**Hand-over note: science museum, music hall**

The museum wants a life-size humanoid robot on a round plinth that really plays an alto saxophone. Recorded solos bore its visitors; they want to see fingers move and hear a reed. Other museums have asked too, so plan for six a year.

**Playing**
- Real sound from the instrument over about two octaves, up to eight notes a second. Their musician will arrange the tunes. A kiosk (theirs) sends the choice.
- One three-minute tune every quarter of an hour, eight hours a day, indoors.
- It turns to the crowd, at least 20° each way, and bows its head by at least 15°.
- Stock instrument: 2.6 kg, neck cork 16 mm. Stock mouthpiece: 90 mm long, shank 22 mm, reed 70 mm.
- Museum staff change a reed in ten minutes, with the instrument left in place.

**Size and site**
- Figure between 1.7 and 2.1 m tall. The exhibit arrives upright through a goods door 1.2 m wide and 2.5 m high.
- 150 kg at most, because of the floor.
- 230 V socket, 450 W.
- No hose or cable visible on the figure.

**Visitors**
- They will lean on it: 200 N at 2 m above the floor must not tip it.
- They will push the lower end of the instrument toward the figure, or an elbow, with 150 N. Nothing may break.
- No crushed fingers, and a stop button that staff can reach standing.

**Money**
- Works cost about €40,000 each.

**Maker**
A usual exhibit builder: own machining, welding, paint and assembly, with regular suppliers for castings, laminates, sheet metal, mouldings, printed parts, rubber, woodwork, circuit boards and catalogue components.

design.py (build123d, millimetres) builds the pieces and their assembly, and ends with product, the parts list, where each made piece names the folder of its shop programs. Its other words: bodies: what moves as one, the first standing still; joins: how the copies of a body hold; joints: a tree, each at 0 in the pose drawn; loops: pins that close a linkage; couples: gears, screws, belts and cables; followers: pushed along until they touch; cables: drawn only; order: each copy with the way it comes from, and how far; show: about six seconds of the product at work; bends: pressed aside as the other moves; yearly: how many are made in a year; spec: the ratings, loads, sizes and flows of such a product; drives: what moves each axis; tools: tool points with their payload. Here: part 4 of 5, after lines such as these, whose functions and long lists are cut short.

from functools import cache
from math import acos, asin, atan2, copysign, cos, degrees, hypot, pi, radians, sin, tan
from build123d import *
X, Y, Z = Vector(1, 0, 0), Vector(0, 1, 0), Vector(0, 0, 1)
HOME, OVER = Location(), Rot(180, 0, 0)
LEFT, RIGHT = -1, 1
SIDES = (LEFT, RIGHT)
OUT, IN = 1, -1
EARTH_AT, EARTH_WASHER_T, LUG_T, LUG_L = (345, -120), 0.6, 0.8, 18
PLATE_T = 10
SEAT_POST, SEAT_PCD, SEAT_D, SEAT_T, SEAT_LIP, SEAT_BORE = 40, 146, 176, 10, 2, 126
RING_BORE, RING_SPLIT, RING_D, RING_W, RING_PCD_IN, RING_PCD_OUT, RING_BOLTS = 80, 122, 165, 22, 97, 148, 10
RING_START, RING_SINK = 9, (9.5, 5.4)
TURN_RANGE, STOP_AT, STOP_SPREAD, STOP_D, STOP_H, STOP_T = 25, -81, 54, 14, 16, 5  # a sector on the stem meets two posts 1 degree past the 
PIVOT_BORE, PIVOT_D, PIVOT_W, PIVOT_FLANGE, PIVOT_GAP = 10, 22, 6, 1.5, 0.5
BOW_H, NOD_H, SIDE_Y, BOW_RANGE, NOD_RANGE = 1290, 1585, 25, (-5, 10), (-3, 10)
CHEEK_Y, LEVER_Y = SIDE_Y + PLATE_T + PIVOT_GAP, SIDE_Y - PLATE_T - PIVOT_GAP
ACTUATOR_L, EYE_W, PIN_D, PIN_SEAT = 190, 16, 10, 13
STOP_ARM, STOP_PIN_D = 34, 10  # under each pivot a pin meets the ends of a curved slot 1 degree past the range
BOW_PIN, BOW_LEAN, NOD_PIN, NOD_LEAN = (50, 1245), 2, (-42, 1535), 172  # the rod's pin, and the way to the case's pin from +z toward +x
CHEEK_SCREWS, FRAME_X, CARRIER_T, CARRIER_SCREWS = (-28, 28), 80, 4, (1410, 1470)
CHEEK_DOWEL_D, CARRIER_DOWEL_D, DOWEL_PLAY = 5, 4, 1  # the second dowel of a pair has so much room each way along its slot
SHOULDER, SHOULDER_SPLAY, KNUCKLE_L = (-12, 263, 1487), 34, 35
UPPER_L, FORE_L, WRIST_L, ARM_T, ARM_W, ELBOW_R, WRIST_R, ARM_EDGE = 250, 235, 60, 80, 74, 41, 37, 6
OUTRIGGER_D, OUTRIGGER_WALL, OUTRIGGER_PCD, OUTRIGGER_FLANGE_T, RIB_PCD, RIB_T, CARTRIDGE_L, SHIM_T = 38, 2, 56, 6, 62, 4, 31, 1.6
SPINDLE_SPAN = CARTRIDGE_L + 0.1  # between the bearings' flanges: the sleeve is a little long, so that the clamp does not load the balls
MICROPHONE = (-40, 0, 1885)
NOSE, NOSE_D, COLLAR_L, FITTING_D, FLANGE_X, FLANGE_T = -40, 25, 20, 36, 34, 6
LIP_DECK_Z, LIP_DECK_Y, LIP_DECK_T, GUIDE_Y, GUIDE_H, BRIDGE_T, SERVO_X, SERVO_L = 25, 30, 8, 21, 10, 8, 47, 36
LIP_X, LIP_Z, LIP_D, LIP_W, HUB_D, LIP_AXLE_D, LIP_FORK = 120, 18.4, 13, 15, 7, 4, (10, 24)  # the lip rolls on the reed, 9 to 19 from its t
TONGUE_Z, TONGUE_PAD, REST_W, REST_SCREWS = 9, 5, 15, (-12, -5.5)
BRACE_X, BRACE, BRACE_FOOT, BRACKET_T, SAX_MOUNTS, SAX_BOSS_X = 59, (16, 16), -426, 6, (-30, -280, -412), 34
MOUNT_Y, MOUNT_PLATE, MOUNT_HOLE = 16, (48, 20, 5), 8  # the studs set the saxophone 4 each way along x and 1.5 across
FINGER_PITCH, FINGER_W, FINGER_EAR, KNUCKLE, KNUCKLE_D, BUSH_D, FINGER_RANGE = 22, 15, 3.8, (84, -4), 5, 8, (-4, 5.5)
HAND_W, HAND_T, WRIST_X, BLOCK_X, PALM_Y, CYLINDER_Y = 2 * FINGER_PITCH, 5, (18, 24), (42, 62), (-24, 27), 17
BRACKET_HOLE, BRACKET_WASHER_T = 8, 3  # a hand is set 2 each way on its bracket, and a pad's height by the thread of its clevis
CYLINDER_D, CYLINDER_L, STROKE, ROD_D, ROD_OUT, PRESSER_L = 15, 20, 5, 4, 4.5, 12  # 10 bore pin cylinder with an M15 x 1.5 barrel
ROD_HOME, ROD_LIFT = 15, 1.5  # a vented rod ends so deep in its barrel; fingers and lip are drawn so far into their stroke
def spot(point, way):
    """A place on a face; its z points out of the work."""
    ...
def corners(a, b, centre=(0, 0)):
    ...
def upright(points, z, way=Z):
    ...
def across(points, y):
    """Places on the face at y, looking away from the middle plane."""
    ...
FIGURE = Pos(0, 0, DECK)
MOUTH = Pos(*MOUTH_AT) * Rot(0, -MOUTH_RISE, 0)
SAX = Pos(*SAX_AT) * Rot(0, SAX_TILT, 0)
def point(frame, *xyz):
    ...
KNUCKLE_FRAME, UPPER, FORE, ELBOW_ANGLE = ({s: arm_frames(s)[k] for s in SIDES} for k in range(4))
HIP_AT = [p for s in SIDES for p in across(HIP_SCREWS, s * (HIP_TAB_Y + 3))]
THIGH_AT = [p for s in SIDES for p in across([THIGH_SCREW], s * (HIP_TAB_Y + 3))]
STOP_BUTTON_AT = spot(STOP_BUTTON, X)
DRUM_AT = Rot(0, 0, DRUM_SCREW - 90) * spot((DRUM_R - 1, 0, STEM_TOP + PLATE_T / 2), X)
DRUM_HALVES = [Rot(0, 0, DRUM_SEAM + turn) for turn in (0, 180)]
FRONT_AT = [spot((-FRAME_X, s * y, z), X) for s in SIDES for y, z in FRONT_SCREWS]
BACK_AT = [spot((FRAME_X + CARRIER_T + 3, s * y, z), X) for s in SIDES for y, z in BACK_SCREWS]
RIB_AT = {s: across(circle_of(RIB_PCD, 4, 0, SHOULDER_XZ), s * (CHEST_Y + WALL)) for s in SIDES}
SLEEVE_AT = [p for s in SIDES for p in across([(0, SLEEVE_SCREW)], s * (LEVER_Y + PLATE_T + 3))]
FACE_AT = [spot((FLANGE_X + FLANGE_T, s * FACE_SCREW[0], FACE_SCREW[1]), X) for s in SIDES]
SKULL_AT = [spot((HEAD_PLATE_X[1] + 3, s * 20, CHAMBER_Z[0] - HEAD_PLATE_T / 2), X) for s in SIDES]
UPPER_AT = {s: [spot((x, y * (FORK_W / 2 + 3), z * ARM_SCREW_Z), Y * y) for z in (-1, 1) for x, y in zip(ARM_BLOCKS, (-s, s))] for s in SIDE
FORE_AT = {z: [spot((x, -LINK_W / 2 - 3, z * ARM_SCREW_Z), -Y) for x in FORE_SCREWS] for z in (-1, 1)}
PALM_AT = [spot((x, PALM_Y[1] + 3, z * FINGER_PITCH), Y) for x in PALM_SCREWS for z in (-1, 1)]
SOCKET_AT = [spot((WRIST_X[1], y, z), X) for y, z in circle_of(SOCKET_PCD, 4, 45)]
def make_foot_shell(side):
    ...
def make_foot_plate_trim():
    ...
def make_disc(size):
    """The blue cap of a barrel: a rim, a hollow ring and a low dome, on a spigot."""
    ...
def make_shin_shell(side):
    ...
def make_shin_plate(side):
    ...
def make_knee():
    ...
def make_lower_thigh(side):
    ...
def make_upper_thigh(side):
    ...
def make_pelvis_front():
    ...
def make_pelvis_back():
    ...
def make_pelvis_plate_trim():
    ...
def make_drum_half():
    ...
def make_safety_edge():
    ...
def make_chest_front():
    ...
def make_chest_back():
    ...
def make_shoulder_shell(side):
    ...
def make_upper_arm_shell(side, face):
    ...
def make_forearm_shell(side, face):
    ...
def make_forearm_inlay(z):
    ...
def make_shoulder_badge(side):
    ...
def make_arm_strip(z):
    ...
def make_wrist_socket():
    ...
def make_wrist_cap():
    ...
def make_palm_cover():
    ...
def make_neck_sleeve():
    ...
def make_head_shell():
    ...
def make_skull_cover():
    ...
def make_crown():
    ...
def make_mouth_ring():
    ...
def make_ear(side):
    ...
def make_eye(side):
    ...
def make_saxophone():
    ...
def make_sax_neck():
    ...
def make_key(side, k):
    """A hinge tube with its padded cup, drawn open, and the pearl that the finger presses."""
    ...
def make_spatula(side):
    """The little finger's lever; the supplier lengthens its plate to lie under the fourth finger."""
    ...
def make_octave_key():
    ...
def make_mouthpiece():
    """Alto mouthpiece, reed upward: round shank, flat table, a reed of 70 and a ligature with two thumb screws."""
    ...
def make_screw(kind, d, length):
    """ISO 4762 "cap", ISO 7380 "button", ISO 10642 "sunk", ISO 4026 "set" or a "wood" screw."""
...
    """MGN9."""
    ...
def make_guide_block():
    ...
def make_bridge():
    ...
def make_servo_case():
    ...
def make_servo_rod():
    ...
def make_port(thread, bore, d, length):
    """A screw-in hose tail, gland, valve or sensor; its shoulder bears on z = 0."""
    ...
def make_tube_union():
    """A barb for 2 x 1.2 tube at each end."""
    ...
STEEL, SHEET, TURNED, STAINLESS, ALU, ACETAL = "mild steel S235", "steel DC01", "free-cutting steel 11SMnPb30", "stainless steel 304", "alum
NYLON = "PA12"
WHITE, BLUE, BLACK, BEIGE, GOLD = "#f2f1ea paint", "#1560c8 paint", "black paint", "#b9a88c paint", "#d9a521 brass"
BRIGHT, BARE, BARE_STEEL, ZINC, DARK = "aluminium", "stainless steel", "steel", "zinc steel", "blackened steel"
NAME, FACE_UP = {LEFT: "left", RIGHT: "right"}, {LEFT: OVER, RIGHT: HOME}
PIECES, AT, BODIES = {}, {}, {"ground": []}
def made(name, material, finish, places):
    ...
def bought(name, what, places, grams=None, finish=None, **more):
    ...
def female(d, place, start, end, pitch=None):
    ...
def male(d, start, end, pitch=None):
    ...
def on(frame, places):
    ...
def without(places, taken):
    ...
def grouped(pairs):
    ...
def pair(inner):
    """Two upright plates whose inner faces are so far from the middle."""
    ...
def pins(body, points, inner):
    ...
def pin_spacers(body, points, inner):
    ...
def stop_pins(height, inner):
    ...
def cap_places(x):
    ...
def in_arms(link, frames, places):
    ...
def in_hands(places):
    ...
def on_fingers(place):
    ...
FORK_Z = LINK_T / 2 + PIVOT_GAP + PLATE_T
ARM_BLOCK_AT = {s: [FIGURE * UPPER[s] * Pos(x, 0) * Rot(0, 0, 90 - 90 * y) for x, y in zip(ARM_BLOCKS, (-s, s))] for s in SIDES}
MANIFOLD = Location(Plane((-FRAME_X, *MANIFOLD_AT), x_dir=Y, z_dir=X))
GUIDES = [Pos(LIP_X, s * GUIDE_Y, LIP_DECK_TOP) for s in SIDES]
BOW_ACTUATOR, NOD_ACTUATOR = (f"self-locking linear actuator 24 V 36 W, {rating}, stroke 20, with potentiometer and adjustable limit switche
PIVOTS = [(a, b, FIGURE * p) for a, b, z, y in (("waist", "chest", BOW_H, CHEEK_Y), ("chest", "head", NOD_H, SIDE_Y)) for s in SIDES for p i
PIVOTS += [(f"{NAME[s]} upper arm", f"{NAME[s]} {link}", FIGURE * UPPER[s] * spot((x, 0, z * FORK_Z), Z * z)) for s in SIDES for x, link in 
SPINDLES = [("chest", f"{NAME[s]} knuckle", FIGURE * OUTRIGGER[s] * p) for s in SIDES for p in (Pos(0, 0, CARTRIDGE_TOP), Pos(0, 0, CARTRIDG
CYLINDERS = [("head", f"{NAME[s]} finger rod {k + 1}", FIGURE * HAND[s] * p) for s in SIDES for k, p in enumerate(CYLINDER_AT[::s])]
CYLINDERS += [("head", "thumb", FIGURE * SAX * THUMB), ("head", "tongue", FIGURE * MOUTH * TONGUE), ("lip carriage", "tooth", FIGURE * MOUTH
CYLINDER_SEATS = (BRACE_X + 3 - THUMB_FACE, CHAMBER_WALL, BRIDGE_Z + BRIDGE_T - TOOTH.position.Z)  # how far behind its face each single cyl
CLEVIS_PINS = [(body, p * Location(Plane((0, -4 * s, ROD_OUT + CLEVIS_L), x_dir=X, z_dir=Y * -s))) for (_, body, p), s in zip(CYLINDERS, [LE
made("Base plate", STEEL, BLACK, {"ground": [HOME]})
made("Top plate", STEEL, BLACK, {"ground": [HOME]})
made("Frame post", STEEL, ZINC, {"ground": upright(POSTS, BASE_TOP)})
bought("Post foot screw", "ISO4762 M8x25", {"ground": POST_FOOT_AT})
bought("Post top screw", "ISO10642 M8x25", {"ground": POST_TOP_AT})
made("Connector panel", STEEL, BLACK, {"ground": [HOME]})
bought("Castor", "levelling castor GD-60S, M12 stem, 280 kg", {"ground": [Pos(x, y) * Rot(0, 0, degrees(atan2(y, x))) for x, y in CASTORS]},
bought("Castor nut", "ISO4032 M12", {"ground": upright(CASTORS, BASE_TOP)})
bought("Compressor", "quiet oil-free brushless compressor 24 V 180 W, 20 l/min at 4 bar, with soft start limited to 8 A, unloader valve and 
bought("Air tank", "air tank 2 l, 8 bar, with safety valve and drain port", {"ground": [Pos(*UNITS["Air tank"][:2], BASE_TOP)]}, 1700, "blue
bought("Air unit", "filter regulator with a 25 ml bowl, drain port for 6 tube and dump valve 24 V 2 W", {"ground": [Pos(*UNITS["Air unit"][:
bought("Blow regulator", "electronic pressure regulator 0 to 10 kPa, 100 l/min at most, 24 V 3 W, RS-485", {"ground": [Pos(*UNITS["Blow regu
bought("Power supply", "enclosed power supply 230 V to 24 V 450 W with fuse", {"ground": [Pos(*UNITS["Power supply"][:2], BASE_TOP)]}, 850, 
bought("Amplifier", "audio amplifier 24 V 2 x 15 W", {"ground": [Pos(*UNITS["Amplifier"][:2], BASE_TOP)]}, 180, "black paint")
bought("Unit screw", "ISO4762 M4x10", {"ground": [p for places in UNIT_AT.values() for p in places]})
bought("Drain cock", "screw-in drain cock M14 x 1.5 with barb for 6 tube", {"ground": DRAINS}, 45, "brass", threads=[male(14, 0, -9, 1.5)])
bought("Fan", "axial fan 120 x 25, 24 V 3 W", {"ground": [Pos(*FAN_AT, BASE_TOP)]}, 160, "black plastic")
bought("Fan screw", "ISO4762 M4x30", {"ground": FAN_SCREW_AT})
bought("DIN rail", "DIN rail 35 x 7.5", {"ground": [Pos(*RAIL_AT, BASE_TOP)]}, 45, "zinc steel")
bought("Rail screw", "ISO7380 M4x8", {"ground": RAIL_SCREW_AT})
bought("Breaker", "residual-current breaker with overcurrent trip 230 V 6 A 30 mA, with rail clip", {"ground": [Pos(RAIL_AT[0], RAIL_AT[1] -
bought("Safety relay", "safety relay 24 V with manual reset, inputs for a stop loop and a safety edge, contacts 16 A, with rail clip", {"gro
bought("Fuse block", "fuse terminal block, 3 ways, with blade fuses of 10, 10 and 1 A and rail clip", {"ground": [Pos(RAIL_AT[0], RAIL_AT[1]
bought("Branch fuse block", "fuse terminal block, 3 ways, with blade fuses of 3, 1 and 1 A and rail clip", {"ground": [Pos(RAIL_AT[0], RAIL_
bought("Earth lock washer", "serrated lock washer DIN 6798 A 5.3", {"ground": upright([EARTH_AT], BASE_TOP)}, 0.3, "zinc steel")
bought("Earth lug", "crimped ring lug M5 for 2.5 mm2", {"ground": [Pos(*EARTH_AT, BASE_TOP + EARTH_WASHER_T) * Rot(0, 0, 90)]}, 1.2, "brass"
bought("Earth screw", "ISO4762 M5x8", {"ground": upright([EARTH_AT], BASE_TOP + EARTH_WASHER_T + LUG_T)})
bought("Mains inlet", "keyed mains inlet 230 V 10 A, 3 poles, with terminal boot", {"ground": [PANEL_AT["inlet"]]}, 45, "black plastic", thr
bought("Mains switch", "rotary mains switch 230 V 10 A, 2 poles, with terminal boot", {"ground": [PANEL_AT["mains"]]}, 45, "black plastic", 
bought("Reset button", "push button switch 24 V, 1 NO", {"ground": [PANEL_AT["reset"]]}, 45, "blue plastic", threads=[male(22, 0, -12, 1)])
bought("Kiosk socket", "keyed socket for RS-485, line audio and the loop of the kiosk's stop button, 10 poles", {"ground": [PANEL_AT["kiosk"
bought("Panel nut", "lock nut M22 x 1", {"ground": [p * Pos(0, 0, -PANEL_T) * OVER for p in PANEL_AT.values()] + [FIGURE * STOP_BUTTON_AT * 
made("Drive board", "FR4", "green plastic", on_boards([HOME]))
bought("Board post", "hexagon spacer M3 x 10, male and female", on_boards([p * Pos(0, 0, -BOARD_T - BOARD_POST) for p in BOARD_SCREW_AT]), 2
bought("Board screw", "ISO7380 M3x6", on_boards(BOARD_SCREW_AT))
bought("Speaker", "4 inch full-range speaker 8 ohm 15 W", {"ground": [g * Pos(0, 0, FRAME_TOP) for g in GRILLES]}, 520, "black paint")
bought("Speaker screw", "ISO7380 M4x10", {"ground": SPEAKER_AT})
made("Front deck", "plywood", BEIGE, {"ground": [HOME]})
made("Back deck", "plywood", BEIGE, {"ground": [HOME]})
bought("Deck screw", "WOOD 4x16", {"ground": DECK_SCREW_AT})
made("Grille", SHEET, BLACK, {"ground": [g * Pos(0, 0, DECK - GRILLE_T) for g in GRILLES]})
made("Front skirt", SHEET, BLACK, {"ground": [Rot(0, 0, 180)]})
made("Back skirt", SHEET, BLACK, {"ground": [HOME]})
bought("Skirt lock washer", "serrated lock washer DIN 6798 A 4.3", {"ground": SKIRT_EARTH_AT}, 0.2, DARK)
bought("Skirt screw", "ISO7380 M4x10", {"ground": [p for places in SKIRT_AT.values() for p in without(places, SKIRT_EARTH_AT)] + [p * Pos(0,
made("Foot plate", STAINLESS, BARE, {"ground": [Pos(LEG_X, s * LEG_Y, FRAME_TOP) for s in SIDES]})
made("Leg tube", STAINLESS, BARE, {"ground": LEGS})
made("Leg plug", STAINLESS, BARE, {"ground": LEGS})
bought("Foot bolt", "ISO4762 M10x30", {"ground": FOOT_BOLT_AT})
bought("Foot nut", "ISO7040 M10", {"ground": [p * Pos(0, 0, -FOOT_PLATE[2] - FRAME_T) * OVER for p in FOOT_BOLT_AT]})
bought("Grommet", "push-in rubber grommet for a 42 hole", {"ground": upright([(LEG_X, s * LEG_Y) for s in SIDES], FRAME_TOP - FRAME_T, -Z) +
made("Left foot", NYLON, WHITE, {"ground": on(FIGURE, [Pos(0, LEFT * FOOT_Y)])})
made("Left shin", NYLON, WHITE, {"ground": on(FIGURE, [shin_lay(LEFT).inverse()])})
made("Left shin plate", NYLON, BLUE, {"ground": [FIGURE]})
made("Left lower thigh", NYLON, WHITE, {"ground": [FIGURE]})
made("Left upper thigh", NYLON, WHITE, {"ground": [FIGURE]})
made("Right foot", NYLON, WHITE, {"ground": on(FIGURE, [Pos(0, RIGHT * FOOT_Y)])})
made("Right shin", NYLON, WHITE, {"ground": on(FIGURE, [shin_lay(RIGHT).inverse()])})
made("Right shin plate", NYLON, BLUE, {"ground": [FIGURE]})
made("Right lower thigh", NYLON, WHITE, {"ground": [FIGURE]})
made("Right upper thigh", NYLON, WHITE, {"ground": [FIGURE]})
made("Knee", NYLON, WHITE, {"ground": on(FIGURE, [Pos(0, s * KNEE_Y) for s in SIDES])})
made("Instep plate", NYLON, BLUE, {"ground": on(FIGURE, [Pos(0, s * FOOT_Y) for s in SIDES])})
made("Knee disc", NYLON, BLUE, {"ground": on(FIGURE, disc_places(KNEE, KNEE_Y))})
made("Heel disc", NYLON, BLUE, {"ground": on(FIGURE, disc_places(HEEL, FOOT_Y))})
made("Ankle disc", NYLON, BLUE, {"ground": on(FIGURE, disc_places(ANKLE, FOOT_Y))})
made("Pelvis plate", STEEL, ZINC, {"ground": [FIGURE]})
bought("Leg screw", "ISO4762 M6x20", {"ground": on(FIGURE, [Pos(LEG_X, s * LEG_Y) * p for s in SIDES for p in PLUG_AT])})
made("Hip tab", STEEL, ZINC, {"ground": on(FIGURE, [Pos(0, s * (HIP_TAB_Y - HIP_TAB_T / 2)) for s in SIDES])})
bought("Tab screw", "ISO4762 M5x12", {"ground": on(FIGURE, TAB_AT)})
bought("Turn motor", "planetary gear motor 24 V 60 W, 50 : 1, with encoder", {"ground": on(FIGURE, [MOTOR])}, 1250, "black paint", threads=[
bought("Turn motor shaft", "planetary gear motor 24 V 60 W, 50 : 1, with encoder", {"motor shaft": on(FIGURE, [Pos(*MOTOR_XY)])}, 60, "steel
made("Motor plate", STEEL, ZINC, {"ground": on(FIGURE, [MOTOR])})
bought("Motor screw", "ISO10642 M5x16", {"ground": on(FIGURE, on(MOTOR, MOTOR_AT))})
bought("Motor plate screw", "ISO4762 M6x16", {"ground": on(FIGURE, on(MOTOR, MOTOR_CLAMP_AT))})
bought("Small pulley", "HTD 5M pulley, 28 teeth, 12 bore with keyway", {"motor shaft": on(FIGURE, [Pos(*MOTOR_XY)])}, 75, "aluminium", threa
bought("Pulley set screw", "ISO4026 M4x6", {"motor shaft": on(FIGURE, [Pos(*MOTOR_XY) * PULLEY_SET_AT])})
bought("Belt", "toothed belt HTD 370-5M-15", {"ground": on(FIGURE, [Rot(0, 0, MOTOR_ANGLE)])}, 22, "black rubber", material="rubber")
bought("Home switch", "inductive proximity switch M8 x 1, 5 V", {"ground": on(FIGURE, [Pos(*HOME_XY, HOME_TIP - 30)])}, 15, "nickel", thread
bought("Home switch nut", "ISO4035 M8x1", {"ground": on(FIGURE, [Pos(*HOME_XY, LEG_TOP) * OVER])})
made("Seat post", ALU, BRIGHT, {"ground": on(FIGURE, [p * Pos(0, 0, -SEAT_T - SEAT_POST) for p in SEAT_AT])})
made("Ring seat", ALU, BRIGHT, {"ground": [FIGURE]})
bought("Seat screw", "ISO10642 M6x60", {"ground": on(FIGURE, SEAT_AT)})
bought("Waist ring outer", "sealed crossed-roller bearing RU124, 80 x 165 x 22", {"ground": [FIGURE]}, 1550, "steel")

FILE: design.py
bought("Waist ring inner", "sealed crossed-roller bearing RU124, 80 x 165 x 22", {"waist": [FIGURE]}, 1060, "steel", threads=[female(5, p, -PLATE_T, -PLATE_T - RING_W) for p in RING_IN_AT])
bought("Outer ring screw", "ISO4762 M5x25", {"ground": on(FIGURE, [p * Pos(0, 0, -RING_SINK[1]) for p in without(RING_OUT_AT, STOP_POST_AT)])})
bought("Inner ring screw", "ISO4762 M5x25", {"waist": on(FIGURE, without(RING_IN_AT, [SECTOR * p * Pos(0, 0, -STOP_T) for p in SECTOR_AT]))})
made("Stop post", TURNED, BARE_STEEL, {"ground": on(FIGURE, STOP_POST_AT)})
bought("Stop post screw", "ISO4762 M5x45", {"ground": on(FIGURE, [p * Pos(0, 0, STOP_H) for p in STOP_POST_AT])})
made("Stop sector", STEEL, ZINC, {"waist": on(FIGURE, [SECTOR])})
bought("Sector screw", "ISO4762 M5x25", {"waist": on(FIGURE, on(SECTOR, SECTOR_AT))})
made("Stem", ALU, WHITE, {"waist": [FIGURE]})
bought("Big pulley", "HTD 5M pulley, 56 teeth, 50 bore, with bolt holes", {"waist": [FIGURE]}, 190, "aluminium")
bought("Pulley screw", "ISO7380 M5x30", {"waist": on(FIGURE, PULLEY_AT)})
made("Pelvis front", NYLON, WHITE, {"ground": [FIGURE]})
made("Pelvis back", NYLON, WHITE, {"ground": [FIGURE]})
made("Pelvis badge", NYLON, BLUE, {"ground": [FIGURE]})
bought("Stop button", "latching emergency stop switch 24 V, 2 NC", {"ground": [FIGURE * STOP_BUTTON_AT]}, 45, "red plastic", threads=[male(22, 0, -12, 1)])
bought("Hip screw", "ISO7380 M4x8", {"ground": on(FIGURE, HIP_AT)}, finish=DARK)
bought("Thigh screw", "ISO7380 M4x8", {"ground": on(FIGURE, THIGH_AT)}, finish=DARK)

# Yoke, bow and chest
made("Yoke disc", ALU, BRIGHT, {"waist": [FIGURE]})
made("Yoke cheek", ALU, BRIGHT, {"waist": on(FIGURE, pair(CHEEK_Y))})
bought("Cheek screw", "ISO4762 M6x25", {"waist": on(FIGURE, CHEEK_AT)})
bought("Cheek dowel", "ISO2338 5x20", {"waist": on(FIGURE, [p * Pos(0, 0, -PLATE_T) for p in CHEEK_DOWEL_AT])})
bought("Disc screw", "ISO4762 M6x25", {"waist": on(FIGURE, DISC_AT)})
made("Drum half", NYLON, WHITE, {"waist": on(FIGURE, DRUM_HALVES)})
bought("Safety edge", "self-adhesive pressure-sensitive safety edge 24 V, foam profile 30 x 7, half ring", {"waist": on(FIGURE, DRUM_HALVES)}, 25, "white rubber", material="foam")
bought("Drum screw", "ISO7380 M4x10", {"waist": on(FIGURE, [half * DRUM_AT for half in DRUM_HALVES])}, finish=DARK)
bought("Bearing outer", "sealed flanged ball bearing F6900-2RS, 10 x 22 x 6", grouped((housing, p) for housing, _, p in PIVOTS + SPINDLES), 7, "steel")
bought("Bearing inner", "sealed flanged ball bearing F6900-2RS, 10 x 22 x 6", grouped((shaft, p) for _, shaft, p in PIVOTS + SPINDLES), 3, "steel")
bought("Pivot screw", "shoulder screw ISO 7379 10 x 12, M8", grouped((shaft, p * Pos(0, 0, PIVOT_FLANGE)) for _, shaft, p in PIVOTS), 21, "blackened steel", threads=[male(8, -12, -25)])
made("Side plate", ALU, BRIGHT, {"chest": on(FIGURE, pair(SIDE_Y))})
made("Front carrier", ALU, BRIGHT, {"chest": [FIGURE]})
made("Rear carrier", ALU, BRIGHT, {"chest": [FIGURE]})
bought("Carrier screw", "ISO4762 M4x12", {"chest": on(FIGURE, CARRIER_AT[-1] + CARRIER_AT[1])})
bought("Carrier dowel", "ISO2338 4x12", {"chest": on(FIGURE, [p * Pos(0, 0, -CARRIER_T) for p in CARRIER_DOWEL_AT])})
bought("Stop pin", "ISO2338 10x20", {"waist": stop_pins(BOW_H, CHEEK_Y), "chest": stop_pins(NOD_H, SIDE_Y)})
bought("Actuator case", BOW_ACTUATOR, {"bow case": [FIGURE * ACTUATOR["bow"]]}, 560, "aluminium")
bought("Actuator rod", BOW_ACTUATOR, {"bow rod": [FIGURE * ACTUATOR["bow"]]}, 90, "steel")
bought("Nod actuator case", NOD_ACTUATOR, {"nod case": [FIGURE * ACTUATOR["nod"]]}, 640, "aluminium")
bought("Nod actuator rod", NOD_ACTUATOR, {"nod rod": [FIGURE * ACTUATOR["nod"]]}, 90, "steel")
bought("Yoke pin", "hardened headed hinge pin with ring groove, 10 x 91", pins("waist", [BOW_PIN], CHEEK_Y), 60, BARE_STEEL)
made("Yoke pin spacer", ALU, BRIGHT, pin_spacers("waist", [BOW_PIN], CHEEK_Y))
bought("Frame pin", "hardened headed hinge pin with ring groove, 10 x 70", pins("chest", CASE_PIN.values(), SIDE_Y), 47, BARE_STEEL)
made("Frame pin spacer", ALU, BRIGHT, pin_spacers("chest", CASE_PIN.values(), SIDE_Y))
bought("Lever pin", "hardened headed hinge pin with ring groove, 10 x 49", pins("head", [NOD_PIN], LEVER_Y), 34, BARE_STEEL)
made("Lever pin spacer", ALU, BRIGHT, pin_spacers("head", [NOD_PIN], LEVER_Y))
bought("Pin clip", "DIN6799 8", grouped((body, FIGURE * p * OVER) for body, points, y in (("waist", [BOW_PIN], CHEEK_Y), ("chest", CASE_PIN.values(), SIDE_Y), ("head", [NOD_PIN], LEVER_Y)) for p in [q * Pos(0, 0, 1.15) for q in across(points, -y - PLATE_T)]))
bought("Valve manifold", "manifold with 12 solenoid valves 3/2, 24 V 0.5 W", {"chest": on(FIGURE, [MANIFOLD])}, 330, "aluminium")
bought("Lip regulator", "proportional pressure regulator 0 to 2 bar, 24 V 3 W, RS-485", {"chest": on(FIGURE, [LIP_REGULATOR_PLACE])}, 110, "grey plastic")
bought("Manifold screw", "ISO4762 M3x6", {"chest": on(FIGURE, MANIFOLD_SCREW_AT + on(LIP_REGULATOR_PLACE, LIP_REGULATOR_SCREW_AT))})
made("Chest front", NYLON, WHITE, {"chest": [FIGURE]})
made("Chest back", NYLON, WHITE, {"chest": [FIGURE]})
bought("Chest insert", "INSERT M4x8", {"chest": on(FIGURE, [p * Pos(0, 0, -CARRIER_T) for p in FRONT_AT])})
bought("Chest front screw", "ISO4762 M4x12", {"chest": on(FIGURE, FRONT_AT)})
bought("Chest back screw", "ISO7380 M4x8", {"chest": on(FIGURE, BACK_AT)}, finish=DARK)

# Shoulders and arms
made("Outrigger flange", STEEL, BLACK, {"chest": [FIGURE * OUTRIGGER[s] * p for s in SIDES for p in [HOME]]})
made("Outrigger tube", STEEL, BLACK, {"chest": [FIGURE * CLOCKED[s] * p for s in SIDES for p in [HOME]]})
made("Shoulder rib", STEEL, BLACK, {"chest": [FIGURE * OUTRIGGER[s] * p for s in SIDES for p in [HOME]]})
bought("Outrigger screw", "ISO4762 M5x16", {"chest": [FIGURE * OUTRIGGER[s] * p for s in SIDES for p in OUTRIGGER_AT]})
made("Left shoulder", NYLON, WHITE, {"chest": [FIGURE]})
made("Right shoulder", NYLON, WHITE, {"chest": [FIGURE]})
bought("Shoulder shell screw", "ISO7380 M4x8", {"chest": on(FIGURE, RIB_AT[LEFT] + RIB_AT[RIGHT])})
made("Cartridge", ALU, BRIGHT, {"chest": [FIGURE * CLOCKED[s] * p for s in SIDES for p in [HOME]]})
bought("Cartridge screw", "ISO7380 M4x8", {"chest": [FIGURE * CLOCKED[s] * p for s in SIDES for p in CARTRIDGE_AT]})
bought("Spindle screw", "shoulder screw ISO 7379 10 x 35, M8", in_arms("knuckle", OUTRIGGER, [Pos(0, 0, CARTRIDGE_TOP - SPINDLE_SPAN - PIVOT_FLANGE) * OVER]), 35, "blackened steel", threads=[male(8, -35, -48)])
bought("Spindle washer", "hardened washer ISO 7092, 300 HV, 10.5 x 18 x 1.6", in_arms("knuckle", OUTRIGGER, [Pos(0, 0, SHOULDER[1] - SHIM_T)]), 2, BARE_STEEL)
made("Spindle sleeve", "steel C45", BARE_STEEL, in_arms("knuckle", OUTRIGGER, [Pos(0, 0, CARTRIDGE_TOP - SPINDLE_SPAN / 2)]))
made("Knuckle", ALU, BRIGHT, {f"{NAME[s]} knuckle": [FIGURE * KNUCKLE_FRAME[s] * FACE_UP[s]] for s in SIDES})
made("Fork plate", ALU, BRIGHT, in_arms("upper arm", UPPER, [Pos(0, 0, z * (FORK_Z - PLATE_T / 2)) for z in (-1, 1)]))
made("Arm block", ALU, BRIGHT, {f"{NAME[s]} upper arm": ARM_BLOCK_AT[s] for s in SIDES})
bought("Arm block screw", "ISO4762 M6x20", {f"{NAME[s]} upper arm": [b * p for b in ARM_BLOCK_AT[s] for p in BLOCK_AT] for s in SIDES})
bought("Arm dowel", "ISO2338 5x50", {f"{NAME[s]} upper arm": [b * Pos(0, 0, -25) for b in ARM_BLOCK_AT[s]] for s in SIDES})
made("Forearm link", ALU, BRIGHT, in_arms("forearm", FORE, [HOME]))
made("Ball stud", "stainless steel 303", BARE, in_arms("forearm", FORE, [spot((FORE_L + WRIST_L, 0, 0), X)]))
bought("Stud set screw", "ISO4026 M5x8", in_arms("forearm", FORE, STUD_SET_AT))
made("Left upper arm outer", NYLON, WHITE, {"left upper arm": on(FIGURE, [UPPER[LEFT]])})
made("Left forearm outer", NYLON, WHITE, {"left forearm": on(FIGURE, [FORE[LEFT]])})
made("Left upper arm inner", NYLON, WHITE, {"left upper arm": on(FIGURE, [UPPER[LEFT]])})
made("Left forearm inner", NYLON, WHITE, {"left forearm": on(FIGURE, [FORE[LEFT]])})
made("Left shoulder badge", NYLON, BLUE, {"left upper arm": on(FIGURE, [UPPER[LEFT]])})
made("Left arm strip", NYLON, BLUE, {"left upper arm": on(FIGURE, [UPPER[LEFT]])})
made("Right upper arm outer", NYLON, WHITE, {"right upper arm": on(FIGURE, [UPPER[RIGHT]])})
made("Right forearm outer", NYLON, WHITE, {"right forearm": on(FIGURE, [FORE[RIGHT]])})
made("Right upper arm inner", NYLON, WHITE, {"right upper arm": on(FIGURE, [UPPER[RIGHT]])})
made("Right forearm inner", NYLON, WHITE, {"right forearm": on(FIGURE, [FORE[RIGHT]])})
made("Right shoulder badge", NYLON, BLUE, {"right upper arm": on(FIGURE, [UPPER[RIGHT]])})
made("Right arm strip", NYLON, BLUE, {"right upper arm": on(FIGURE, [UPPER[RIGHT]])})
bought("Upper arm screw", "ISO7380 M3x10", {f"{NAME[s]} upper arm": on(FIGURE * UPPER[s], UPPER_AT[s]) for s in SIDES}, finish=DARK)
bought("Forearm screw", "ISO7380 M3x10", in_arms("forearm", FORE, FORE_AT[-1] + FORE_AT[1]), finish=DARK)
made("Forearm inlay A", NYLON, BLUE, in_arms("forearm", FORE, [HOME]))
made("Forearm inlay B", NYLON, BLUE, in_arms("forearm", FORE, [HOME]))
made("Elbow cap", NYLON, BLUE, in_arms("upper arm", UPPER, cap_places(UPPER_L)))
made("Wrist disc", NYLON, BLUE, in_arms("forearm", FORE, cap_places(FORE_L)))

# Hands
made("Wrist socket", NYLON, BLUE, {"head": in_hands([HOME])})
made("Wrist cap", NYLON, BLUE, {"head": in_hands([HOME])})
bought("Wrist insert", "INSERT M3x6", {"head": in_hands([p * Pos(0, 0, -WRIST_X[1]) for p in SOCKET_AT])})
bought("Wrist screw", "ISO4762 M3x30", {"head": in_hands(SOCKET_AT)})
made("Wrist plate", ALU, BRIGHT, {"head": in_hands([HOME])})
made("Hand side", ALU, BRIGHT, {"head": in_hands([Pos(0, 0, z * (HAND_W + HAND_T / 2)) for z in (-1, 1)])})
made("Cylinder block", ALU, BRIGHT, {"head": in_hands([HOME])})
bought("Hand screw", "ISO7380 M3x12", {"head": in_hands(HAND_SCREW_AT)})
bought("Cylinder", "single-acting pin cylinder, bore 10, stroke 5, spring return, with barb for 2 x 1.2 tube", grouped((body, p) for body, _, p in CYLINDERS), 22, "nickel", threads=[male(CYLINDER_D, 0, -CYLINDER_L)])
bought("Cylinder rod", "single-acting pin cylinder, bore 10, stroke 5, spring return, with barb for 2 x 1.2 tube", grouped((body, p * Pos(0, 0, ROD_LIFT * (body not in ("thumb", "tongue")) - ROD_HOME)) for _, body, p in CYLINDERS), 3, "steel", threads=[male(ROD_D, 18, 25)])
bought("Clevis", "clevis DIN 71752 G4 x 8", grouped((body, p * Pos(0, 0, ROD_OUT)) for _, body, p in CYLINDERS[:8]), 5, "zinc steel", threads=[female(ROD_D, HOME, 0, 8)])
bought("Clevis pin", "clevis pin with head and ring groove, 4 x 8", grouped(CLEVIS_PINS), 1.5, ZINC)
bought("Clevis clip", "DIN6799 3.2", grouped((body, p * Pos(0, 0, -8.75)) for body, p in CLEVIS_PINS))
bought("Cylinder nut", "mounting nut M15 x 1.5 of the pin cylinder", grouped((body, p * Pos(0, 0, -back - 4)) for (body, _, p), back in zip(CYLINDERS[8:], CYLINDER_SEATS)), 4, "nickel", threads=[female(CYLINDER_D, HOME, 0, 4)])
made("Presser", ACETAL, "white plastic", grouped((body, p * Pos(0, 0, 3)) for _, body, p in CYLINDERS[8:9]))
made("Finger", ALU, BRIGHT, on_fingers(HOME))
made("Finger bush", "phosphor bronze", "bronze", on_fingers(Pos(*KNUCKLE)))
bought("Finger pad", "self-adhesive domed rubber bumper 10 x 4", on_fingers(PAD), 0.3, "dark grey rubber", material="rubber")
bought("Knuckle pin", "hardened headed hinge pin with ring groove, 5 x 98", {"head": in_hands([Pos(*KNUCKLE, HAND_W + HAND_T)])}, 16, BARE)
bought("Knuckle clip", "DIN6799 4", {"head": in_hands([Pos(*KNUCKLE, -HAND_W - HAND_T - 0.85)])})
made("Palm cover", NYLON, WHITE, {"head": in_hands([HOME])})
bought("Palm screw", "ISO7380 M3x10", {"head": in_hands(PALM_AT)}, finish=DARK)
bought("Bracket washer", "thick washer 4.3 x 12 x 3, hardened steel", {"head": in_hands(BRACKET_AT)}, 2.3, DARK)
bought("Bracket screw", "ISO4762 M4x14", {"head": in_hands([p * Pos(0, 0, BRACKET_WASHER_T) for p in BRACKET_AT])})

# Brace and saxophone
made("Brace", STAINLESS, BARE, {"head": [FIGURE * SAX]})
made("Brace collar", STAINLESS, BARE, {"head": [FIGURE * MOUTH]})
made("Left hand bracket", STAINLESS, BARE, {"head": [FIGURE * SAX]})
made("Right hand bracket", STAINLESS, BARE, {"head": [FIGURE * SAX]})
made("Thumb bracket", STAINLESS, BARE, {"head": [FIGURE * SAX]})
made("Brace foot", STAINLESS, BARE, {"head": [FIGURE * SAX]})
made("Mount plate", STAINLESS, BARE, {"head": on(FIGURE * SAX, [Pos(0, 0, z) for z in SAX_MOUNTS])})
bought("Collar screw", "ISO4762 M5x25", {"head": on(FIGURE * MOUTH, COLLAR_AT)})
bought("Saxophone", "alto saxophone in E flat, lacquered brass", {"head": [FIGURE * SAX]}, 2270, GOLD, threads=[female(5, p, 0, -8) for p in SAX_STUD_AT])
bought("Saxophone neck", "alto saxophone in E flat, lacquered brass", {"head": [FIGURE * SAX]}, 130, GOLD)
bought("Left key A", "alto saxophone in E flat, lacquered brass", {"left key 1": [FIGURE * SAX]}, 20, GOLD)
bought("Left key B", "alto saxophone in E flat, lacquered brass", {"left key 2": [FIGURE * SAX]}, 20, GOLD)
bought("Left key C", "alto saxophone in E flat, lacquered brass", {"left key 3": [FIGURE * SAX]}, 20, GOLD)
bought("Left key D", "alto saxophone in E flat, lacquered brass", {"left key 4": [FIGURE * SAX]}, 20, GOLD)
bought("Right key A", "alto saxophone in E flat, lacquered brass", {"right key 1": [FIGURE * SAX]}, 20, GOLD)
bought("Right key B", "alto saxophone in E flat, lacquered brass", {"right key 2": [FIGURE * SAX]}, 20, GOLD)
bought("Right key C", "alto saxophone in E flat, lacquered brass", {"right key 3": [FIGURE * SAX]}, 20, GOLD)
bought("Right key D", "alto saxophone in E flat, lacquered brass", {"right key 4": [FIGURE * SAX]}, 20, GOLD)
bought("Octave key", "alto saxophone in E flat, lacquered brass", {"octave key": [FIGURE * SAX]}, 15, GOLD)
bought("Sax stud", "ISO4026 M5x35", {"head": on(FIGURE * SAX, [p * Pos(0, 0, 35 - 8) for p in SAX_STUD_AT])})
bought("Sax nut", "flange nut DIN 6923 M5", {"head": on(FIGURE * SAX, [p * Pos(0, 0, x - SAX_BOSS_X) * turn for x, turn in ((MOUNT_X - MOUNT_PLATE[2], OVER), (MOUNT_X, HOME)) for p in SAX_STUD_AT])},
       2, BARE, threads=[female(5, HOME, 0, 5)])

# Head and mouth
made("Head lever", ALU, BRIGHT, {"head": on(FIGURE, pair(LEVER_Y))})
made("Neck sleeve", NYLON, WHITE, {"head": [FIGURE]})
bought("Sleeve screw", "ISO7380 M4x10", {"head": on(FIGURE, SLEEVE_AT)})
made("Head plate", ALU, BRIGHT, {"head": [FIGURE * MOUTH]})
bought("Lever screw", "ISO10642 M5x20", {"head": on(FIGURE * MOUTH, LEVER_AT)})
bought("Lever dowel", "ISO2338 5x20", {"head": on(FIGURE * MOUTH, [p * Pos(0, 0, -20.5) for p in LEVER_DOWEL_AT])})
made("Chamber", ALU, BRIGHT, {"head": [FIGURE * MOUTH]})
bought("Chamber screw", "ISO4762 M4x16", {"head": on(FIGURE * MOUTH, CHAMBER_AT)})
made("Mouth fitting", STAINLESS, BARE, {"head": [FIGURE * MOUTH]})
made("Mouth flange", STAINLESS, BARE, {"head": [FIGURE * MOUTH]})
bought("Flange screw", "ISO7380 M5x16", {"head": on(FIGURE * MOUTH, FLANGE_AT)})
made("Diaphragm", "silicone", "red rubber", {"head": [FIGURE * MOUTH]})
made("Door gasket", "silicone", "red rubber", {"head": [FIGURE * MOUTH]})
made("Chamber door", ALU, BRIGHT, {"head": [FIGURE * MOUTH]})
bought("Door screw", "ISO4762 M5x45", {"head": on(FIGURE * MOUTH, DOOR_AT)})
made("Lip deck", ALU, BRIGHT, {"head": [FIGURE * MOUTH]})
bought("Lip deck screw", "ISO4762 M4x16", {"head": on(FIGURE * MOUTH, LIP_DECK_AT)})
made("Beak rest", ACETAL, "white plastic", {"head": [FIGURE * MOUTH]})
bought("Rest screw", "ISO4762 M3x16", {"head": on(FIGURE * MOUTH, REST_AT)})
bought("Mouthpiece", "alto saxophone mouthpiece with synthetic reed and ligature", {"head": [FIGURE * MOUTH]}, 45, "black plastic")
made("Shank clamp", ALU, BRIGHT, {"head": [FIGURE * MOUTH]})
bought("Pinch screw", "ISO4762 M4x16", {"head": on(FIGURE * MOUTH, [PINCH_AT])})
bought("Shank clamp screw", "ISO4762 M4x16", {"head": on(FIGURE * MOUTH, SHANK_CLAMP_AT)})
made("Lip fork", ACETAL, "white plastic", {"tooth": [FIGURE * MOUTH]})
bought("Lip axle", "ISO2338 4x24", {"tooth": on(FIGURE * MOUTH, [LIP * Pos(0, 0, -LIP_FORK[1] / 2)])})
made("Lip hub", ACETAL, "white plastic", {"lip": on(FIGURE * MOUTH, [LIP])})
made("Lip", "silicone", "red rubber", {"lip": on(FIGURE * MOUTH, [LIP])})
made("Tongue", ALU, BRIGHT, {"tongue": on(FIGURE * MOUTH, [TONGUE * Pos(0, 0, 3)])})
bought("Tongue pad", "self-adhesive silicone foam pad 9 x 5", {"tongue": on(FIGURE * MOUTH, [TONGUE * Pos(0, 0, 3 + PRESSER_L)])}, 0.1, "red rubber", material="foam")
bought("Guide rail", "linear guide MGN9C, rail 52", {"head": on(FIGURE * MOUTH, GUIDES)}, 20, "steel")
bought("Guide block", "linear guide MGN9C, rail 52", {"lip carriage": on(FIGURE * MOUTH, GUIDES)}, 16, "steel", threads=[female(3, p, 0, -3) for p in upright(corners(10, 15), GUIDE_H)])
bought("Guide screw", "ISO4762 M3x6", {"head": on(FIGURE * MOUTH, GUIDE_AT)})
made("Lip bridge", ALU, BRIGHT, {"lip carriage": [FIGURE * MOUTH]})
bought("Bridge screw", "ISO4762 M3x10", {"lip carriage": on(FIGURE * MOUTH, BRIDGE_AT)})
bought("Lip servo", "micro linear servo 5 V 3 W, 22 N, 25 mm/s, stroke 10", {"head": [FIGURE * MOUTH]}, 26, "black plastic")
bought("Lip servo rod", "micro linear servo 5 V 3 W, 22 N, 25 mm/s, stroke 10", {"lip carriage": [FIGURE * MOUTH]}, 4, "aluminium", threads=[female(4, LINK_SCREW_AT, -BRIDGE_T, -BRIDGE_T - 9)])
bought("Servo screw", "ISO4762 M3x6", {"head": on(FIGURE * MOUTH, SERVO_AT)})
bought("Link screw", "ISO4762 M4x16", {"lip carriage": on(FIGURE * MOUTH, [LINK_SCREW_AT])})
bought("Hose tail", "hose tail M14 x 1.5 for 16 x 12 hose, with clamping nut and sealing ring", {"head": on(FIGURE * MOUTH, [INLET])}, 18, "brass", threads=[male(14, 0, -7, 1.5)])
bought("Pressure sensor", "pressure sensor 0 to 10 kPa, 5 V, M5 port", {"head": [FIGURE * MOUTH * PORT_AT["sensor"]]}, 10, "black plastic", threads=[male(5, 0, -7)])

bought("Relief valve", "relief valve M14 x 1.5, opens at 12 kPa, 150 l/min at 15 kPa", {"head": [FIGURE * MOUTH * PORT_AT["relief"]]}, 25, "brass", threads=[male(14, 0, -7, 1.5)])
bought("Lead gland", "airtight cable gland M8 for a 3 lead", {"head": [FIGURE * MOUTH * PORT_AT["lead"]]}, 6, "nickel", threads=[male(8, 0, -7)])
bought("Tube union", "bulkhead union M5 with barbs for 2 x 1.2 tube", {"head": [FIGURE * MOUTH * PORT_AT["tube"]]}, 2, "brass", threads=[male(5, 0, -8)])
made("Head shell", NYLON, WHITE, {"head": [FIGURE]})
made("Skull cover", NYLON, WHITE, {"head": [FIGURE]})
bought("Face insert", "INSERT M4x8", {"head": on(FIGURE * MOUTH, [p * Pos(0, 0, -FLANGE_T) for p in FACE_AT])})
bought("Face screw", "ISO4762 M4x12", {"head": on(FIGURE * MOUTH, FACE_AT)})
bought("Skull screw", "ISO7380 M4x10", {"head": on(FIGURE * MOUTH, SKULL_AT)}, finish=DARK)
bought("Microphone", "electret microphone capsule 9.7 with preamplifier, 5 V", {"head": on(FIGURE, [Pos(*MICROPHONE)])}, 1, "aluminium")
made("Crown", NYLON, BLUE, {"head": [FIGURE]})
made("Mouth ring", NYLON, "#c8c8c8 paint", {"head": [FIGURE]})
made("Left ear", NYLON, BLUE, {"head": [FIGURE]})
made("Left eye", NYLON, "black paint", {"head": [FIGURE]})
made("Right ear", NYLON, BLUE, {"head": [FIGURE]})
made("Right eye", NYLON, "black paint", {"head": [FIGURE]})


def copies(name, piece):
    return [place * piece for place in AT[name]]


if __name__ == "__main__":
    assembly = Compound(children=[
        *copies("Base plate", make_base_plate()),  # Base plate
        *copies("Top plate", make_top_plate()),  # Top plate
        *copies("Frame post", make_frame_post()),  # Frame post
        *copies("Post foot screw", make_screw("cap", 8, 25)),  # Post foot screw
        *copies("Post top screw", make_screw("sunk", 8, 25)),  # Post top screw
        *copies("Connector panel", make_panel()),  # Connector panel
        *copies("Castor", make_castor()),  # Castor
        *copies("Castor nut", make_nut(12, 18, 10.8)),  # Castor nut
        *copies("Compressor", make_unit("Compressor")),  # Compressor
        *copies("Air tank", make_unit("Air tank")),  # Air tank
        *copies("Air unit", make_unit("Air unit")),  # Air unit
        *copies("Blow regulator", make_unit("Blow regulator")),  # Blow regulator
        *copies("Power supply", make_unit("Power supply")),  # Power supply
        *copies("Amplifier", make_unit("Amplifier")),  # Amplifier
        *copies("Unit screw", make_screw("cap", 4, 10)),  # Unit screw
        *copies("Drain cock", make_drain_cock()),  # Drain cock
        *copies("Fan", make_fan()),  # Fan
        *copies("Fan screw", make_screw("cap", 4, 30)),  # Fan screw
        *copies("DIN rail", make_din_rail()),  # DIN rail
        *copies("Rail screw", make_screw("button", 4, 8)),  # Rail screw
        *copies("Breaker", make_rail_unit(36)),  # Breaker
        *copies("Safety relay", make_rail_unit(45)),  # Safety relay
        *copies("Fuse block", make_rail_unit(22)),  # Fuse block
        *copies("Branch fuse block", make_rail_unit(22)),  # Branch fuse block
        *copies("Earth lock washer", make_ring(5.3, 10, EARTH_WASHER_T)),  # Earth lock washer
        *copies("Earth lug", make_earth_lug()),  # Earth lug
        *copies("Earth screw", make_screw("cap", 5, 8)),  # Earth screw
        *copies("Mains inlet", make_panel_part(24, 14)),  # Mains inlet
        *copies("Mains switch", make_panel_part(26, 20)),  # Mains switch
        *copies("Reset button", make_panel_part(22, 12)),  # Reset button
        *copies("Kiosk socket", make_panel_part(24, 14)),  # Kiosk socket
        *copies("Panel nut", make_nut(22, 27, 4)),  # Panel nut
        *copies("Drive board", make_board()),  # Drive board
        *copies("Board post", make_board_post()),  # Board post
        *copies("Board screw", make_screw("button", 3, 6)),  # Board screw
        *copies("Speaker", make_speaker()),  # Speaker
        *copies("Speaker screw", make_screw("button", 4, 10)),  # Speaker screw
        *copies("Front deck", make_deck(-1)),  # Front deck
        *copies("Back deck", make_deck(1)),  # Back deck
        *copies("Deck screw", make_screw("wood", 4, 16)),  # Deck screw
        *copies("Grille", make_grille()),  # Grille
        *copies("Front skirt", make_skirt(False)),  # Front skirt
        *copies("Back skirt", make_skirt(True)),  # Back skirt
        *copies("Skirt lock washer", make_ring(4.3, 8, 0.5)),  # Skirt lock washer
        *copies("Skirt screw", make_screw("button", 4, 10)),  # Skirt screw
        *copies("Foot plate", make_foot_plate()),  # Foot plate
        *copies("Leg tube", make_leg_tube()),  # Leg tube
        *copies("Leg plug", make_leg_plug()),  # Leg plug
        *copies("Foot bolt", make_screw("cap", 10, 30)),  # Foot bolt
        *copies("Foot nut", make_lock_nut(10, 16, 8.4, 3)),  # Foot nut
        *copies("Grommet", make_grommet()),  # Grommet
        *copies("Left foot", make_foot_shell(LEFT)),  # Left foot
        *copies("Left shin", make_shin_shell(LEFT)),  # Left shin
        *copies("Left shin plate", make_shin_plate(LEFT)),  # Left shin plate
        *copies("Left lower thigh", make_lower_thigh(LEFT)),  # Left lower thigh
        *copies("Left upper thigh", make_upper_thigh(LEFT)),  # Left upper thigh
        *copies("Right foot", make_foot_shell(RIGHT)),  # Right foot
        *copies("Right shin", make_shin_shell(RIGHT)),  # Right shin
        *copies("Right shin plate", make_shin_plate(RIGHT)),  # Right shin plate
        *copies("Right lower thigh", make_lower_thigh(RIGHT)),  # Right lower thigh
        *copies("Right upper thigh", make_upper_thigh(RIGHT)),  # Right upper thigh
        *copies("Knee", make_knee()),  # Knee
        *copies("Instep plate", make_foot_plate_trim()),  # Instep plate
        *copies("Knee disc", make_disc(44)),  # Knee disc
        *copies("Heel disc", make_disc(34)),  # Heel disc
        *copies("Ankle disc", make_disc(21.5)),  # Ankle disc
        *copies("Pelvis plate", make_pelvis_plate()),  # Pelvis plate
        *copies("Leg screw", make_screw("cap", 6, 20)),  # Leg screw
        *copies("Hip tab", make_hip_tab()),  # Hip tab
        *copies("Tab screw", make_screw("cap", 5, 12)),  # Tab screw
        *copies("Turn motor", make_turn_motor()),  # Turn motor
        *copies("Turn motor shaft", make_turn_motor_shaft()),  # Turn motor shaft
        *copies("Motor plate", make_motor_plate()),  # Motor plate
        *copies("Motor screw", make_screw("sunk", 5, 16)),  # Motor screw
        *copies("Motor plate screw", make_screw("cap", 6, 16)),  # Motor plate screw
        *copies("Small pulley", make_small_pulley()),  # Small pulley
        *copies("Pulley set screw", make_screw("set", 4, 6)),  # Pulley set screw
        *copies("Belt", make_belt()),  # Belt
        *copies("Home switch", make_dowel(8, 30)),  # Home switch
        *copies("Home switch nut", make_nut(8, 13, 4)),  # Home switch nut
        *copies("Seat post", make_spacer(8, 16, SEAT_POST)),  # Seat post
        *copies("Ring seat", make_ring_seat()),  # Ring seat
        *copies("Seat screw", make_screw("sunk", 6, 60)),  # Seat screw
        *copies("Waist ring outer", make_ring_outer()),  # Waist ring outer
        *copies("Waist ring inner", make_ring_inner()),  # Waist ring inner
        *copies("Outer ring screw", make_screw("cap", 5, 25)),  # Outer ring screw
        *copies("Inner ring screw", make_screw("cap", 5, 25)),  # Inner ring screw
        *copies("Stop post", make_stop_post()),  # Stop post
        *copies("Stop post screw", make_screw("cap", 5, 45)),  # Stop post screw
        *copies("Stop sector", make_stop_sector()),  # Stop sector
        *copies("Sector screw", make_screw("cap", 5, 25)),  # Sector screw
        *copies("Stem", make_stem()),  # Stem
        *copies("Big pulley", make_big_pulley()),  # Big pulley
        *copies("Pulley screw", make_screw("button", 5, 30)),  # Pulley screw
        *copies("Pelvis front", make_pelvis_front()),  # Pelvis front
        *copies("Pelvis back", make_pelvis_back()),  # Pelvis back
        *copies("Pelvis badge", make_pelvis_plate_trim()),  # Pelvis badge
        *copies("Stop button", make_panel_part(40, 28)),  # Stop button
        *copies("Hip screw", make_screw("button", 4, 8)),  # Hip screw
        *copies("Thigh screw", make_screw("button", 4, 8)),  # Thigh screw
        *copies("Yoke disc", make_yoke_disc()),  # Yoke disc
        *copies("Yoke cheek", make_yoke_cheek()),  # Yoke cheek
        *copies("Cheek screw", make_screw("cap", 6, 25)),  # Cheek screw
        *copies("Cheek dowel", make_dowel(CHEEK_DOWEL_D, 20)),  # Cheek dowel
        *copies("Disc screw", make_screw("cap", 6, 25)),  # Disc screw
        *copies("Drum half", make_drum_half()),  # Drum half
        *copies("Safety edge", make_safety_edge()),  # Safety edge
        *copies("Drum screw", make_screw("button", 4, 10)),  # Drum screw
        *copies("Bearing outer", make_bearing_outer()),  # Bearing outer
        *copies("Bearing inner", make_bearing_inner()),  # Bearing inner
        *copies("Pivot screw", make_shoulder_screw(12)),  # Pivot screw
        *copies("Side plate", make_side_plate()),  # Side plate
        *copies("Front carrier", make_front_carrier()),  # Front carrier
        *copies("Rear carrier", make_rear_carrier()),  # Rear carrier
        *copies("Carrier screw", make_screw("cap", 4, 12)),  # Carrier screw
        *copies("Carrier dowel", make_dowel(CARRIER_DOWEL_D, 12)),  # Carrier dowel
        *copies("Stop pin", make_dowel(STOP_PIN_D, 20)),  # Stop pin
        *copies("Actuator case", make_actuator_case()),  # Actuator case
        *copies("Actuator rod", make_actuator_rod()),  # Actuator rod
        *copies("Nod actuator case", make_actuator_case()),  # Nod actuator case
        *copies("Nod actuator rod", make_actuator_rod()),  # Nod actuator rod
        *copies("Yoke pin", make_pin(PIN_D, 2 * (CHEEK_Y + PLATE_T), 8, 1)),  # Yoke pin
        *copies("Yoke pin spacer", make_pin_spacer(CHEEK_Y)),  # Yoke pin spacer
        *copies("Frame pin", make_pin(PIN_D, 2 * (SIDE_Y + PLATE_T), 8, 1)),  # Frame pin
        *copies("Frame pin spacer", make_pin_spacer(SIDE_Y)),  # Frame pin spacer

        *copies("Lever pin", make_pin(PIN_D, 2 * (LEVER_Y + PLATE_T), 8, 1)),  # Lever pin
        *copies("Lever pin spacer", make_pin_spacer(LEVER_Y)),  # Lever pin spacer
        *copies("Pin clip", make_e_clip(8, 16, 1)),  # Pin clip
        *copies("Valve manifold", make_manifold()),  # Valve manifold
        *copies("Lip regulator", make_lip_regulator()),  # Lip regulator
        *copies("Manifold screw", make_screw("cap", 3, 6)),  # Manifold screw
        *copies("Chest front", make_chest_front()),  # Chest front
        *copies("Chest back", make_chest_back()),  # Chest back
        *copies("Chest insert", make_ring(4, 5, 8, -8)),  # Chest insert
        *copies("Chest front screw", make_screw("cap", 4, 12)),  # Chest front screw
        *copies("Chest back screw", make_screw("button", 4, 8)),  # Chest back screw
        *copies("Outrigger flange", make_outrigger_flange()),  # Outrigger flange
        *copies("Outrigger tube", make_outrigger_tube()),  # Outrigger tube
        *copies("Shoulder rib", make_shoulder_rib()),  # Shoulder rib
        *copies("Outrigger screw", make_screw("cap", 5, 16)),  # Outrigger screw
        *copies("Left shoulder", make_shoulder_shell(LEFT)),  # Left shoulder
        *copies("Right shoulder", make_shoulder_shell(RIGHT)),  # Right shoulder
        *copies("Shoulder shell screw", make_screw("button", 4, 8)),  # Shoulder shell screw
        *copies("Cartridge", make_cartridge()),  # Cartridge
        *copies("Cartridge screw", make_screw("button", 4, 8)),  # Cartridge screw
        *copies("Spindle screw", make_shoulder_screw(35)),  # Spindle screw
        *copies("Spindle washer", make_ring(10.5, 18, SHIM_T)),  # Spindle washer
        *copies("Spindle sleeve", make_spindle_sleeve()),  # Spindle sleeve
        *copies("Knuckle", make_knuckle()),  # Knuckle
        *copies("Fork plate", make_fork_plate()),  # Fork plate
        *copies("Arm block", make_arm_block()),  # Arm block
        *copies("Arm block screw", make_screw("cap", 6, 20)),  # Arm block screw
        *copies("Arm dowel", make_dowel(5, 50)),  # Arm dowel
        *copies("Forearm link", make_forearm_link()),  # Forearm link
        *copies("Ball stud", make_ball_stud()),  # Ball stud
        *copies("Stud set screw", make_screw("set", 5, 8)),  # Stud set screw
        *copies("Left upper arm outer", make_upper_arm_shell(LEFT, OUT)),  # Left upper arm outer
        *copies("Left forearm outer", make_forearm_shell(LEFT, OUT)),  # Left forearm outer
        *copies("Left upper arm inner", make_upper_arm_shell(LEFT, IN)),  # Left upper arm inner
        *copies("Left forearm inner", make_forearm_shell(LEFT, IN)),  # Left forearm inner
        *copies("Left shoulder badge", make_shoulder_badge(LEFT)),  # Left shoulder badge
        *copies("Left arm strip", make_arm_strip(LEFT)),  # Left arm strip
        *copies("Right upper arm outer", make_upper_arm_shell(RIGHT, OUT)),  # Right upper arm outer
        *copies("Right forearm outer", make_forearm_shell(RIGHT, OUT)),  # Right forearm outer
        *copies("Right upper arm inner", make_upper_arm_shell(RIGHT, IN)),  # Right upper arm inner
        *copies("Right forearm inner", make_forearm_shell(RIGHT, IN)),  # Right forearm inner
        *copies("Right shoulder badge", make_shoulder_badge(RIGHT)),  # Right shoulder badge
        *copies("Right arm strip", make_arm_strip(RIGHT)),  # Right arm strip
        *copies("Upper arm screw", make_screw("button", 3, 10)),  # Upper arm screw
        *copies("Forearm screw", make_screw("button", 3, 10)),  # Forearm screw
        *copies("Forearm inlay A", make_forearm_inlay(1)),  # Forearm inlay A
        *copies("Forearm inlay B", make_forearm_inlay(-1)),  # Forearm inlay B
        *copies("Elbow cap", make_disc(18)),  # Elbow cap
        *copies("Wrist disc", make_disc(15)),  # Wrist disc
        *copies("Wrist socket", make_wrist_socket()),  # Wrist socket
        *copies("Wrist cap", make_wrist_cap()),  # Wrist cap
        *copies("Wrist insert", make_ring(3, 4, 6, -6)),  # Wrist insert
        *copies("Wrist screw", make_screw("cap", 3, 30)),  # Wrist screw
        *copies("Wrist plate", make_wrist_plate()),  # Wrist plate
        *copies("Hand side", make_hand_side()),  # Hand side
        *copies("Cylinder block", make_cylinder_block()),  # Cylinder block
        *copies("Hand screw", make_screw("button", 3, 12)),  # Hand screw
        *copies("Cylinder", make_cylinder()),  # Cylinder
        *copies("Cylinder rod", make_cylinder_rod()),  # Cylinder rod
        *copies("Clevis", make_clevis()),  # Clevis
        *copies("Clevis pin", make_pin(4, 8, 3.2, 0.6)),  # Clevis pin
        *copies("Clevis clip", make_e_clip(3.2, 7, 0.6)),  # Clevis clip
        *copies("Cylinder nut", make_nut(CYLINDER_D, 19, 4)),  # Cylinder nut
        *copies("Presser", make_presser(4)),  # Presser
        *copies("Finger", make_finger()),  # Finger
        *copies("Finger bush", make_finger_bush()),  # Finger bush
        *copies("Finger pad", make_finger_pad()),  # Finger pad
        *copies("Knuckle pin", make_pin(KNUCKLE_D, 2 * (HAND_W + HAND_T), 4, 0.7)),  # Knuckle pin
        *copies("Knuckle clip", make_e_clip(4, 9, 0.7)),  # Knuckle clip
        *copies("Palm cover", make_palm_cover()),  # Palm cover
        *copies("Palm screw", make_screw("button", 3, 10)),  # Palm screw
        *copies("Bracket washer", make_ring(4.3, 12, BRACKET_WASHER_T)),  # Bracket washer
        *copies("Bracket screw", make_screw("cap", 4, 14)),  # Bracket screw
        *copies("Brace", make_brace()),  # Brace
        *copies("Brace collar", make_brace_collar()),  # Brace collar
        *copies("Left hand bracket", make_hand_bracket(LEFT)),  # Left hand bracket
        *copies("Right hand bracket", make_hand_bracket(RIGHT)),  # Right hand bracket
        *copies("Thumb bracket", make_thumb_bracket()),  # Thumb bracket
        *copies("Brace foot", make_brace_foot()),  # Brace foot
        *copies("Mount plate", make_mount_plate()),  # Mount plate
        *copies("Collar screw", make_screw("cap", 5, 25)),  # Collar screw
        *copies("Saxophone", make_saxophone()),  # Saxophone
        *copies("Saxophone neck", make_sax_neck()),  # Saxophone neck
        *copies("Left key A", make_key(LEFT, 0)),  # Left key A
        *copies("Left key B", make_key(LEFT, 1)),  # Left key B
        *copies("Left key C", make_key(LEFT, 2)),  # Left key C
        *copies("Left key D", make_spatula(LEFT)),  # Left key D
        *copies("Right key A", make_key(RIGHT, 0)),  # Right key A
        *copies("Right key B", make_key(RIGHT, 1)),  # Right key B
        *copies("Right key C", make_key(RIGHT, 2)),  # Right key C
        *copies("Right key D", make_spatula(RIGHT)),  # Right key D
        *copies("Octave key", make_octave_key()),  # Octave key
        *copies("Sax stud", make_screw("set", 5, 35)),  # Sax stud
        *copies("Sax nut", make_flange_nut()),  # Sax nut
        *copies("Head lever", make_head_lever()),  # Head lever
        *copies("Neck sleeve", make_neck_sleeve()),  # Neck sleeve
        *copies("Sleeve screw", make_screw("button", 4, 10)),  # Sleeve screw
        *copies("Head plate", make_head_plate()),  # Head plate
        *copies("Lever screw", make_screw("sunk", 5, 20)),  # Lever screw
        *copies("Lever dowel", make_dowel(5, 20)),  # Lever dowel
        *copies("Chamber", make_chamber()),  # Chamber
        *copies("Chamber screw", make_screw("cap", 4, 16)),  # Chamber screw
        *copies("Mouth fitting", make_mouth_fitting()),  # Mouth fitting
        *copies("Mouth flange", make_mouth_flange()),  # Mouth flange
        *copies("Flange screw", make_screw("button", 5, 16)),  # Flange screw
        *copies("Diaphragm", make_diaphragm()),  # Diaphragm
        *copies("Door gasket", make_door_gasket()),  # Door gasket
        *copies("Chamber door", make_door()),  # Chamber door
        *copies("Door screw", make_screw("cap", 5, 45)),  # Door screw
        *copies("Lip deck", make_lip_deck()),  # Lip deck
        *copies("Lip deck screw", make_screw("cap", 4, 16)),  # Lip deck screw
        *copies("Beak rest", make_beak_rest()),  # Beak rest
        *copies("Rest screw", make_screw("cap", 3, 16)),  # Rest screw
        *copies("Mouthpiece", make_mouthpiece()),  # Mouthpiece
        *copies("Shank clamp", make_shank_clamp()),  # Shank clamp
        *copies("Pinch screw", make_screw("cap", 4, 16)),  # Pinch screw
        *copies("Shank clamp screw", make_screw("cap", 4, 16)),  # Shank clamp screw
        *copies("Lip fork", make_lip_fork()),  # Lip fork
        *copies("Lip axle", make_dowel(LIP_AXLE_D, LIP_FORK[1])),  # Lip axle
        *copies("Lip hub", make_lip_hub()),  # Lip hub
        *copies("Lip", make_lip()),  # Lip
        *copies("Tongue", make_presser(0.5)),  # Tongue
        *copies("Tongue pad", make_dowel(9, TONGUE_PAD)),  # Tongue pad
        *copies("Guide rail", make_guide_rail()),  # Guide rail
        *copies("Guide block", make_guide_block()),  # Guide block
        *copies("Guide screw", make_screw("cap", 3, 6)),  # Guide screw
        *copies("Lip bridge", make_bridge()),  # Lip bridge
        *copies("Bridge screw", make_screw("cap", 3, 10)),  # Bridge screw
        *copies("Lip servo", make_servo_case()),  # Lip servo
        *copies("Lip servo rod", make_servo_rod()),  # Lip servo rod
        *copies("Servo screw", make_screw("cap", 3, 6)),  # Servo screw
        *copies("Link screw", make_screw("cap", 4, 16)),  # Link screw
        *copies("Hose tail", make_port(14, 10, 21, 26)),  # Hose tail
        *copies("Pressure sensor", make_port(5, 1.5, 12, 22)),  # Pressure sensor
        *copies("Relief valve", make_port(14, 0, 18, 28)),  # Relief valve
        *copies("Lead gland", make_port(8, 3.1, 11, 14)),  # Lead gland
        *copies("Tube union", make_tube_union()),  # Tube union
        *copies("Head shell", make_head_shell()),  # Head shell
        *copies("Skull cover", make_skull_cover()),  # Skull cover
        *copies("Face insert", make_ring(4, 5, 8, -8)),  # Face insert
        *copies("Face screw", make_screw("cap", 4, 12)),  # Face screw
        *copies("Skull screw", make_screw("button", 4, 10)),  # Skull screw
        *copies("Microphone", make_dowel(9.7, 5)),  # Microphone
        *copies("Crown", make_crown()),  # Crown
        *copies("Mouth ring", make_mouth_ring()),  # Mouth ring
        *copies("Left ear", make_ear(LEFT)),  # Left ear
        *copies("Left eye", make_eye(LEFT)),  # Left eye
        *copies("Right ear", make_ear(RIGHT)),  # Right ear
        *copies("Right eye", make_eye(RIGHT)),  # Right eye
    ])

# ---------------------------------------------------------------- copies by name
PLACE = {f"{name}-{k + 1}": p for name, places in AT.items() for k, p in enumerate(places)}
TITLE, ALL_FINGERS = {LEFT: "Left", RIGHT: "Right"}, [(s, k) for s in SIDES for k in range(4)]


def every(*names):
    return [f"{name}-{k + 1}" for name in names for k in range(len(AT[name]))]


def nth(k, *names):
    return [f"{name}-{k}" for name in names]


def half(side, *names):
    """The copies of one side; the left ones are listed first."""
    return [c for name in names for c in (every(name)[:len(AT[name]) // 2] if side == LEFT else every(name)[len(AT[name]) // 2:])]


def own(side, *names):
    return [f"{TITLE[side]} {name}-1" for name in names]


def found(name, place):
    return min(every(name), key=lambda c: (PLACE[c].position - place.position).length)


def numbers(v):
    return [round(c, 4) for c in v]


def where(frame, *xyz):
    return numbers(point(FIGURE * frame, *xyz))


def way_in(frame, way):
    return point(frame, *way) - frame.position


def joined(how, these, those):
    """Each of these with its share of those."""
    count = max(len(these), len(those))
    return [[these[k * len(these) // count], those[k * len(those) // count], how] for k in range(count)]


def finger_no(side, k):
    return k + 1 + 4 * (side == RIGHT)


# ---------------------------------------------------------------- joins
# Every thread above the deck takes medium thread locker, and on the chamber it is a sealant; the screws of skull cover, door, collar and shank clamp go in dry.
# A spindle screw's shoulder ends inside its washer: tightened to 29 N m, it clamps inner rings, sleeve and washer to the knuckle.
# The brace is TIG welded to its collar all round, through the depth of its bevel, and dressed flush; the collar is then reamed with a shim in its slit.
SEATS = [*every("Yoke cheek", "Side plate"), *[c for s in SIDES for c in half(s, "Fork plate") * 2], *[c for c in every("Cartridge") for _ in SIDES]]
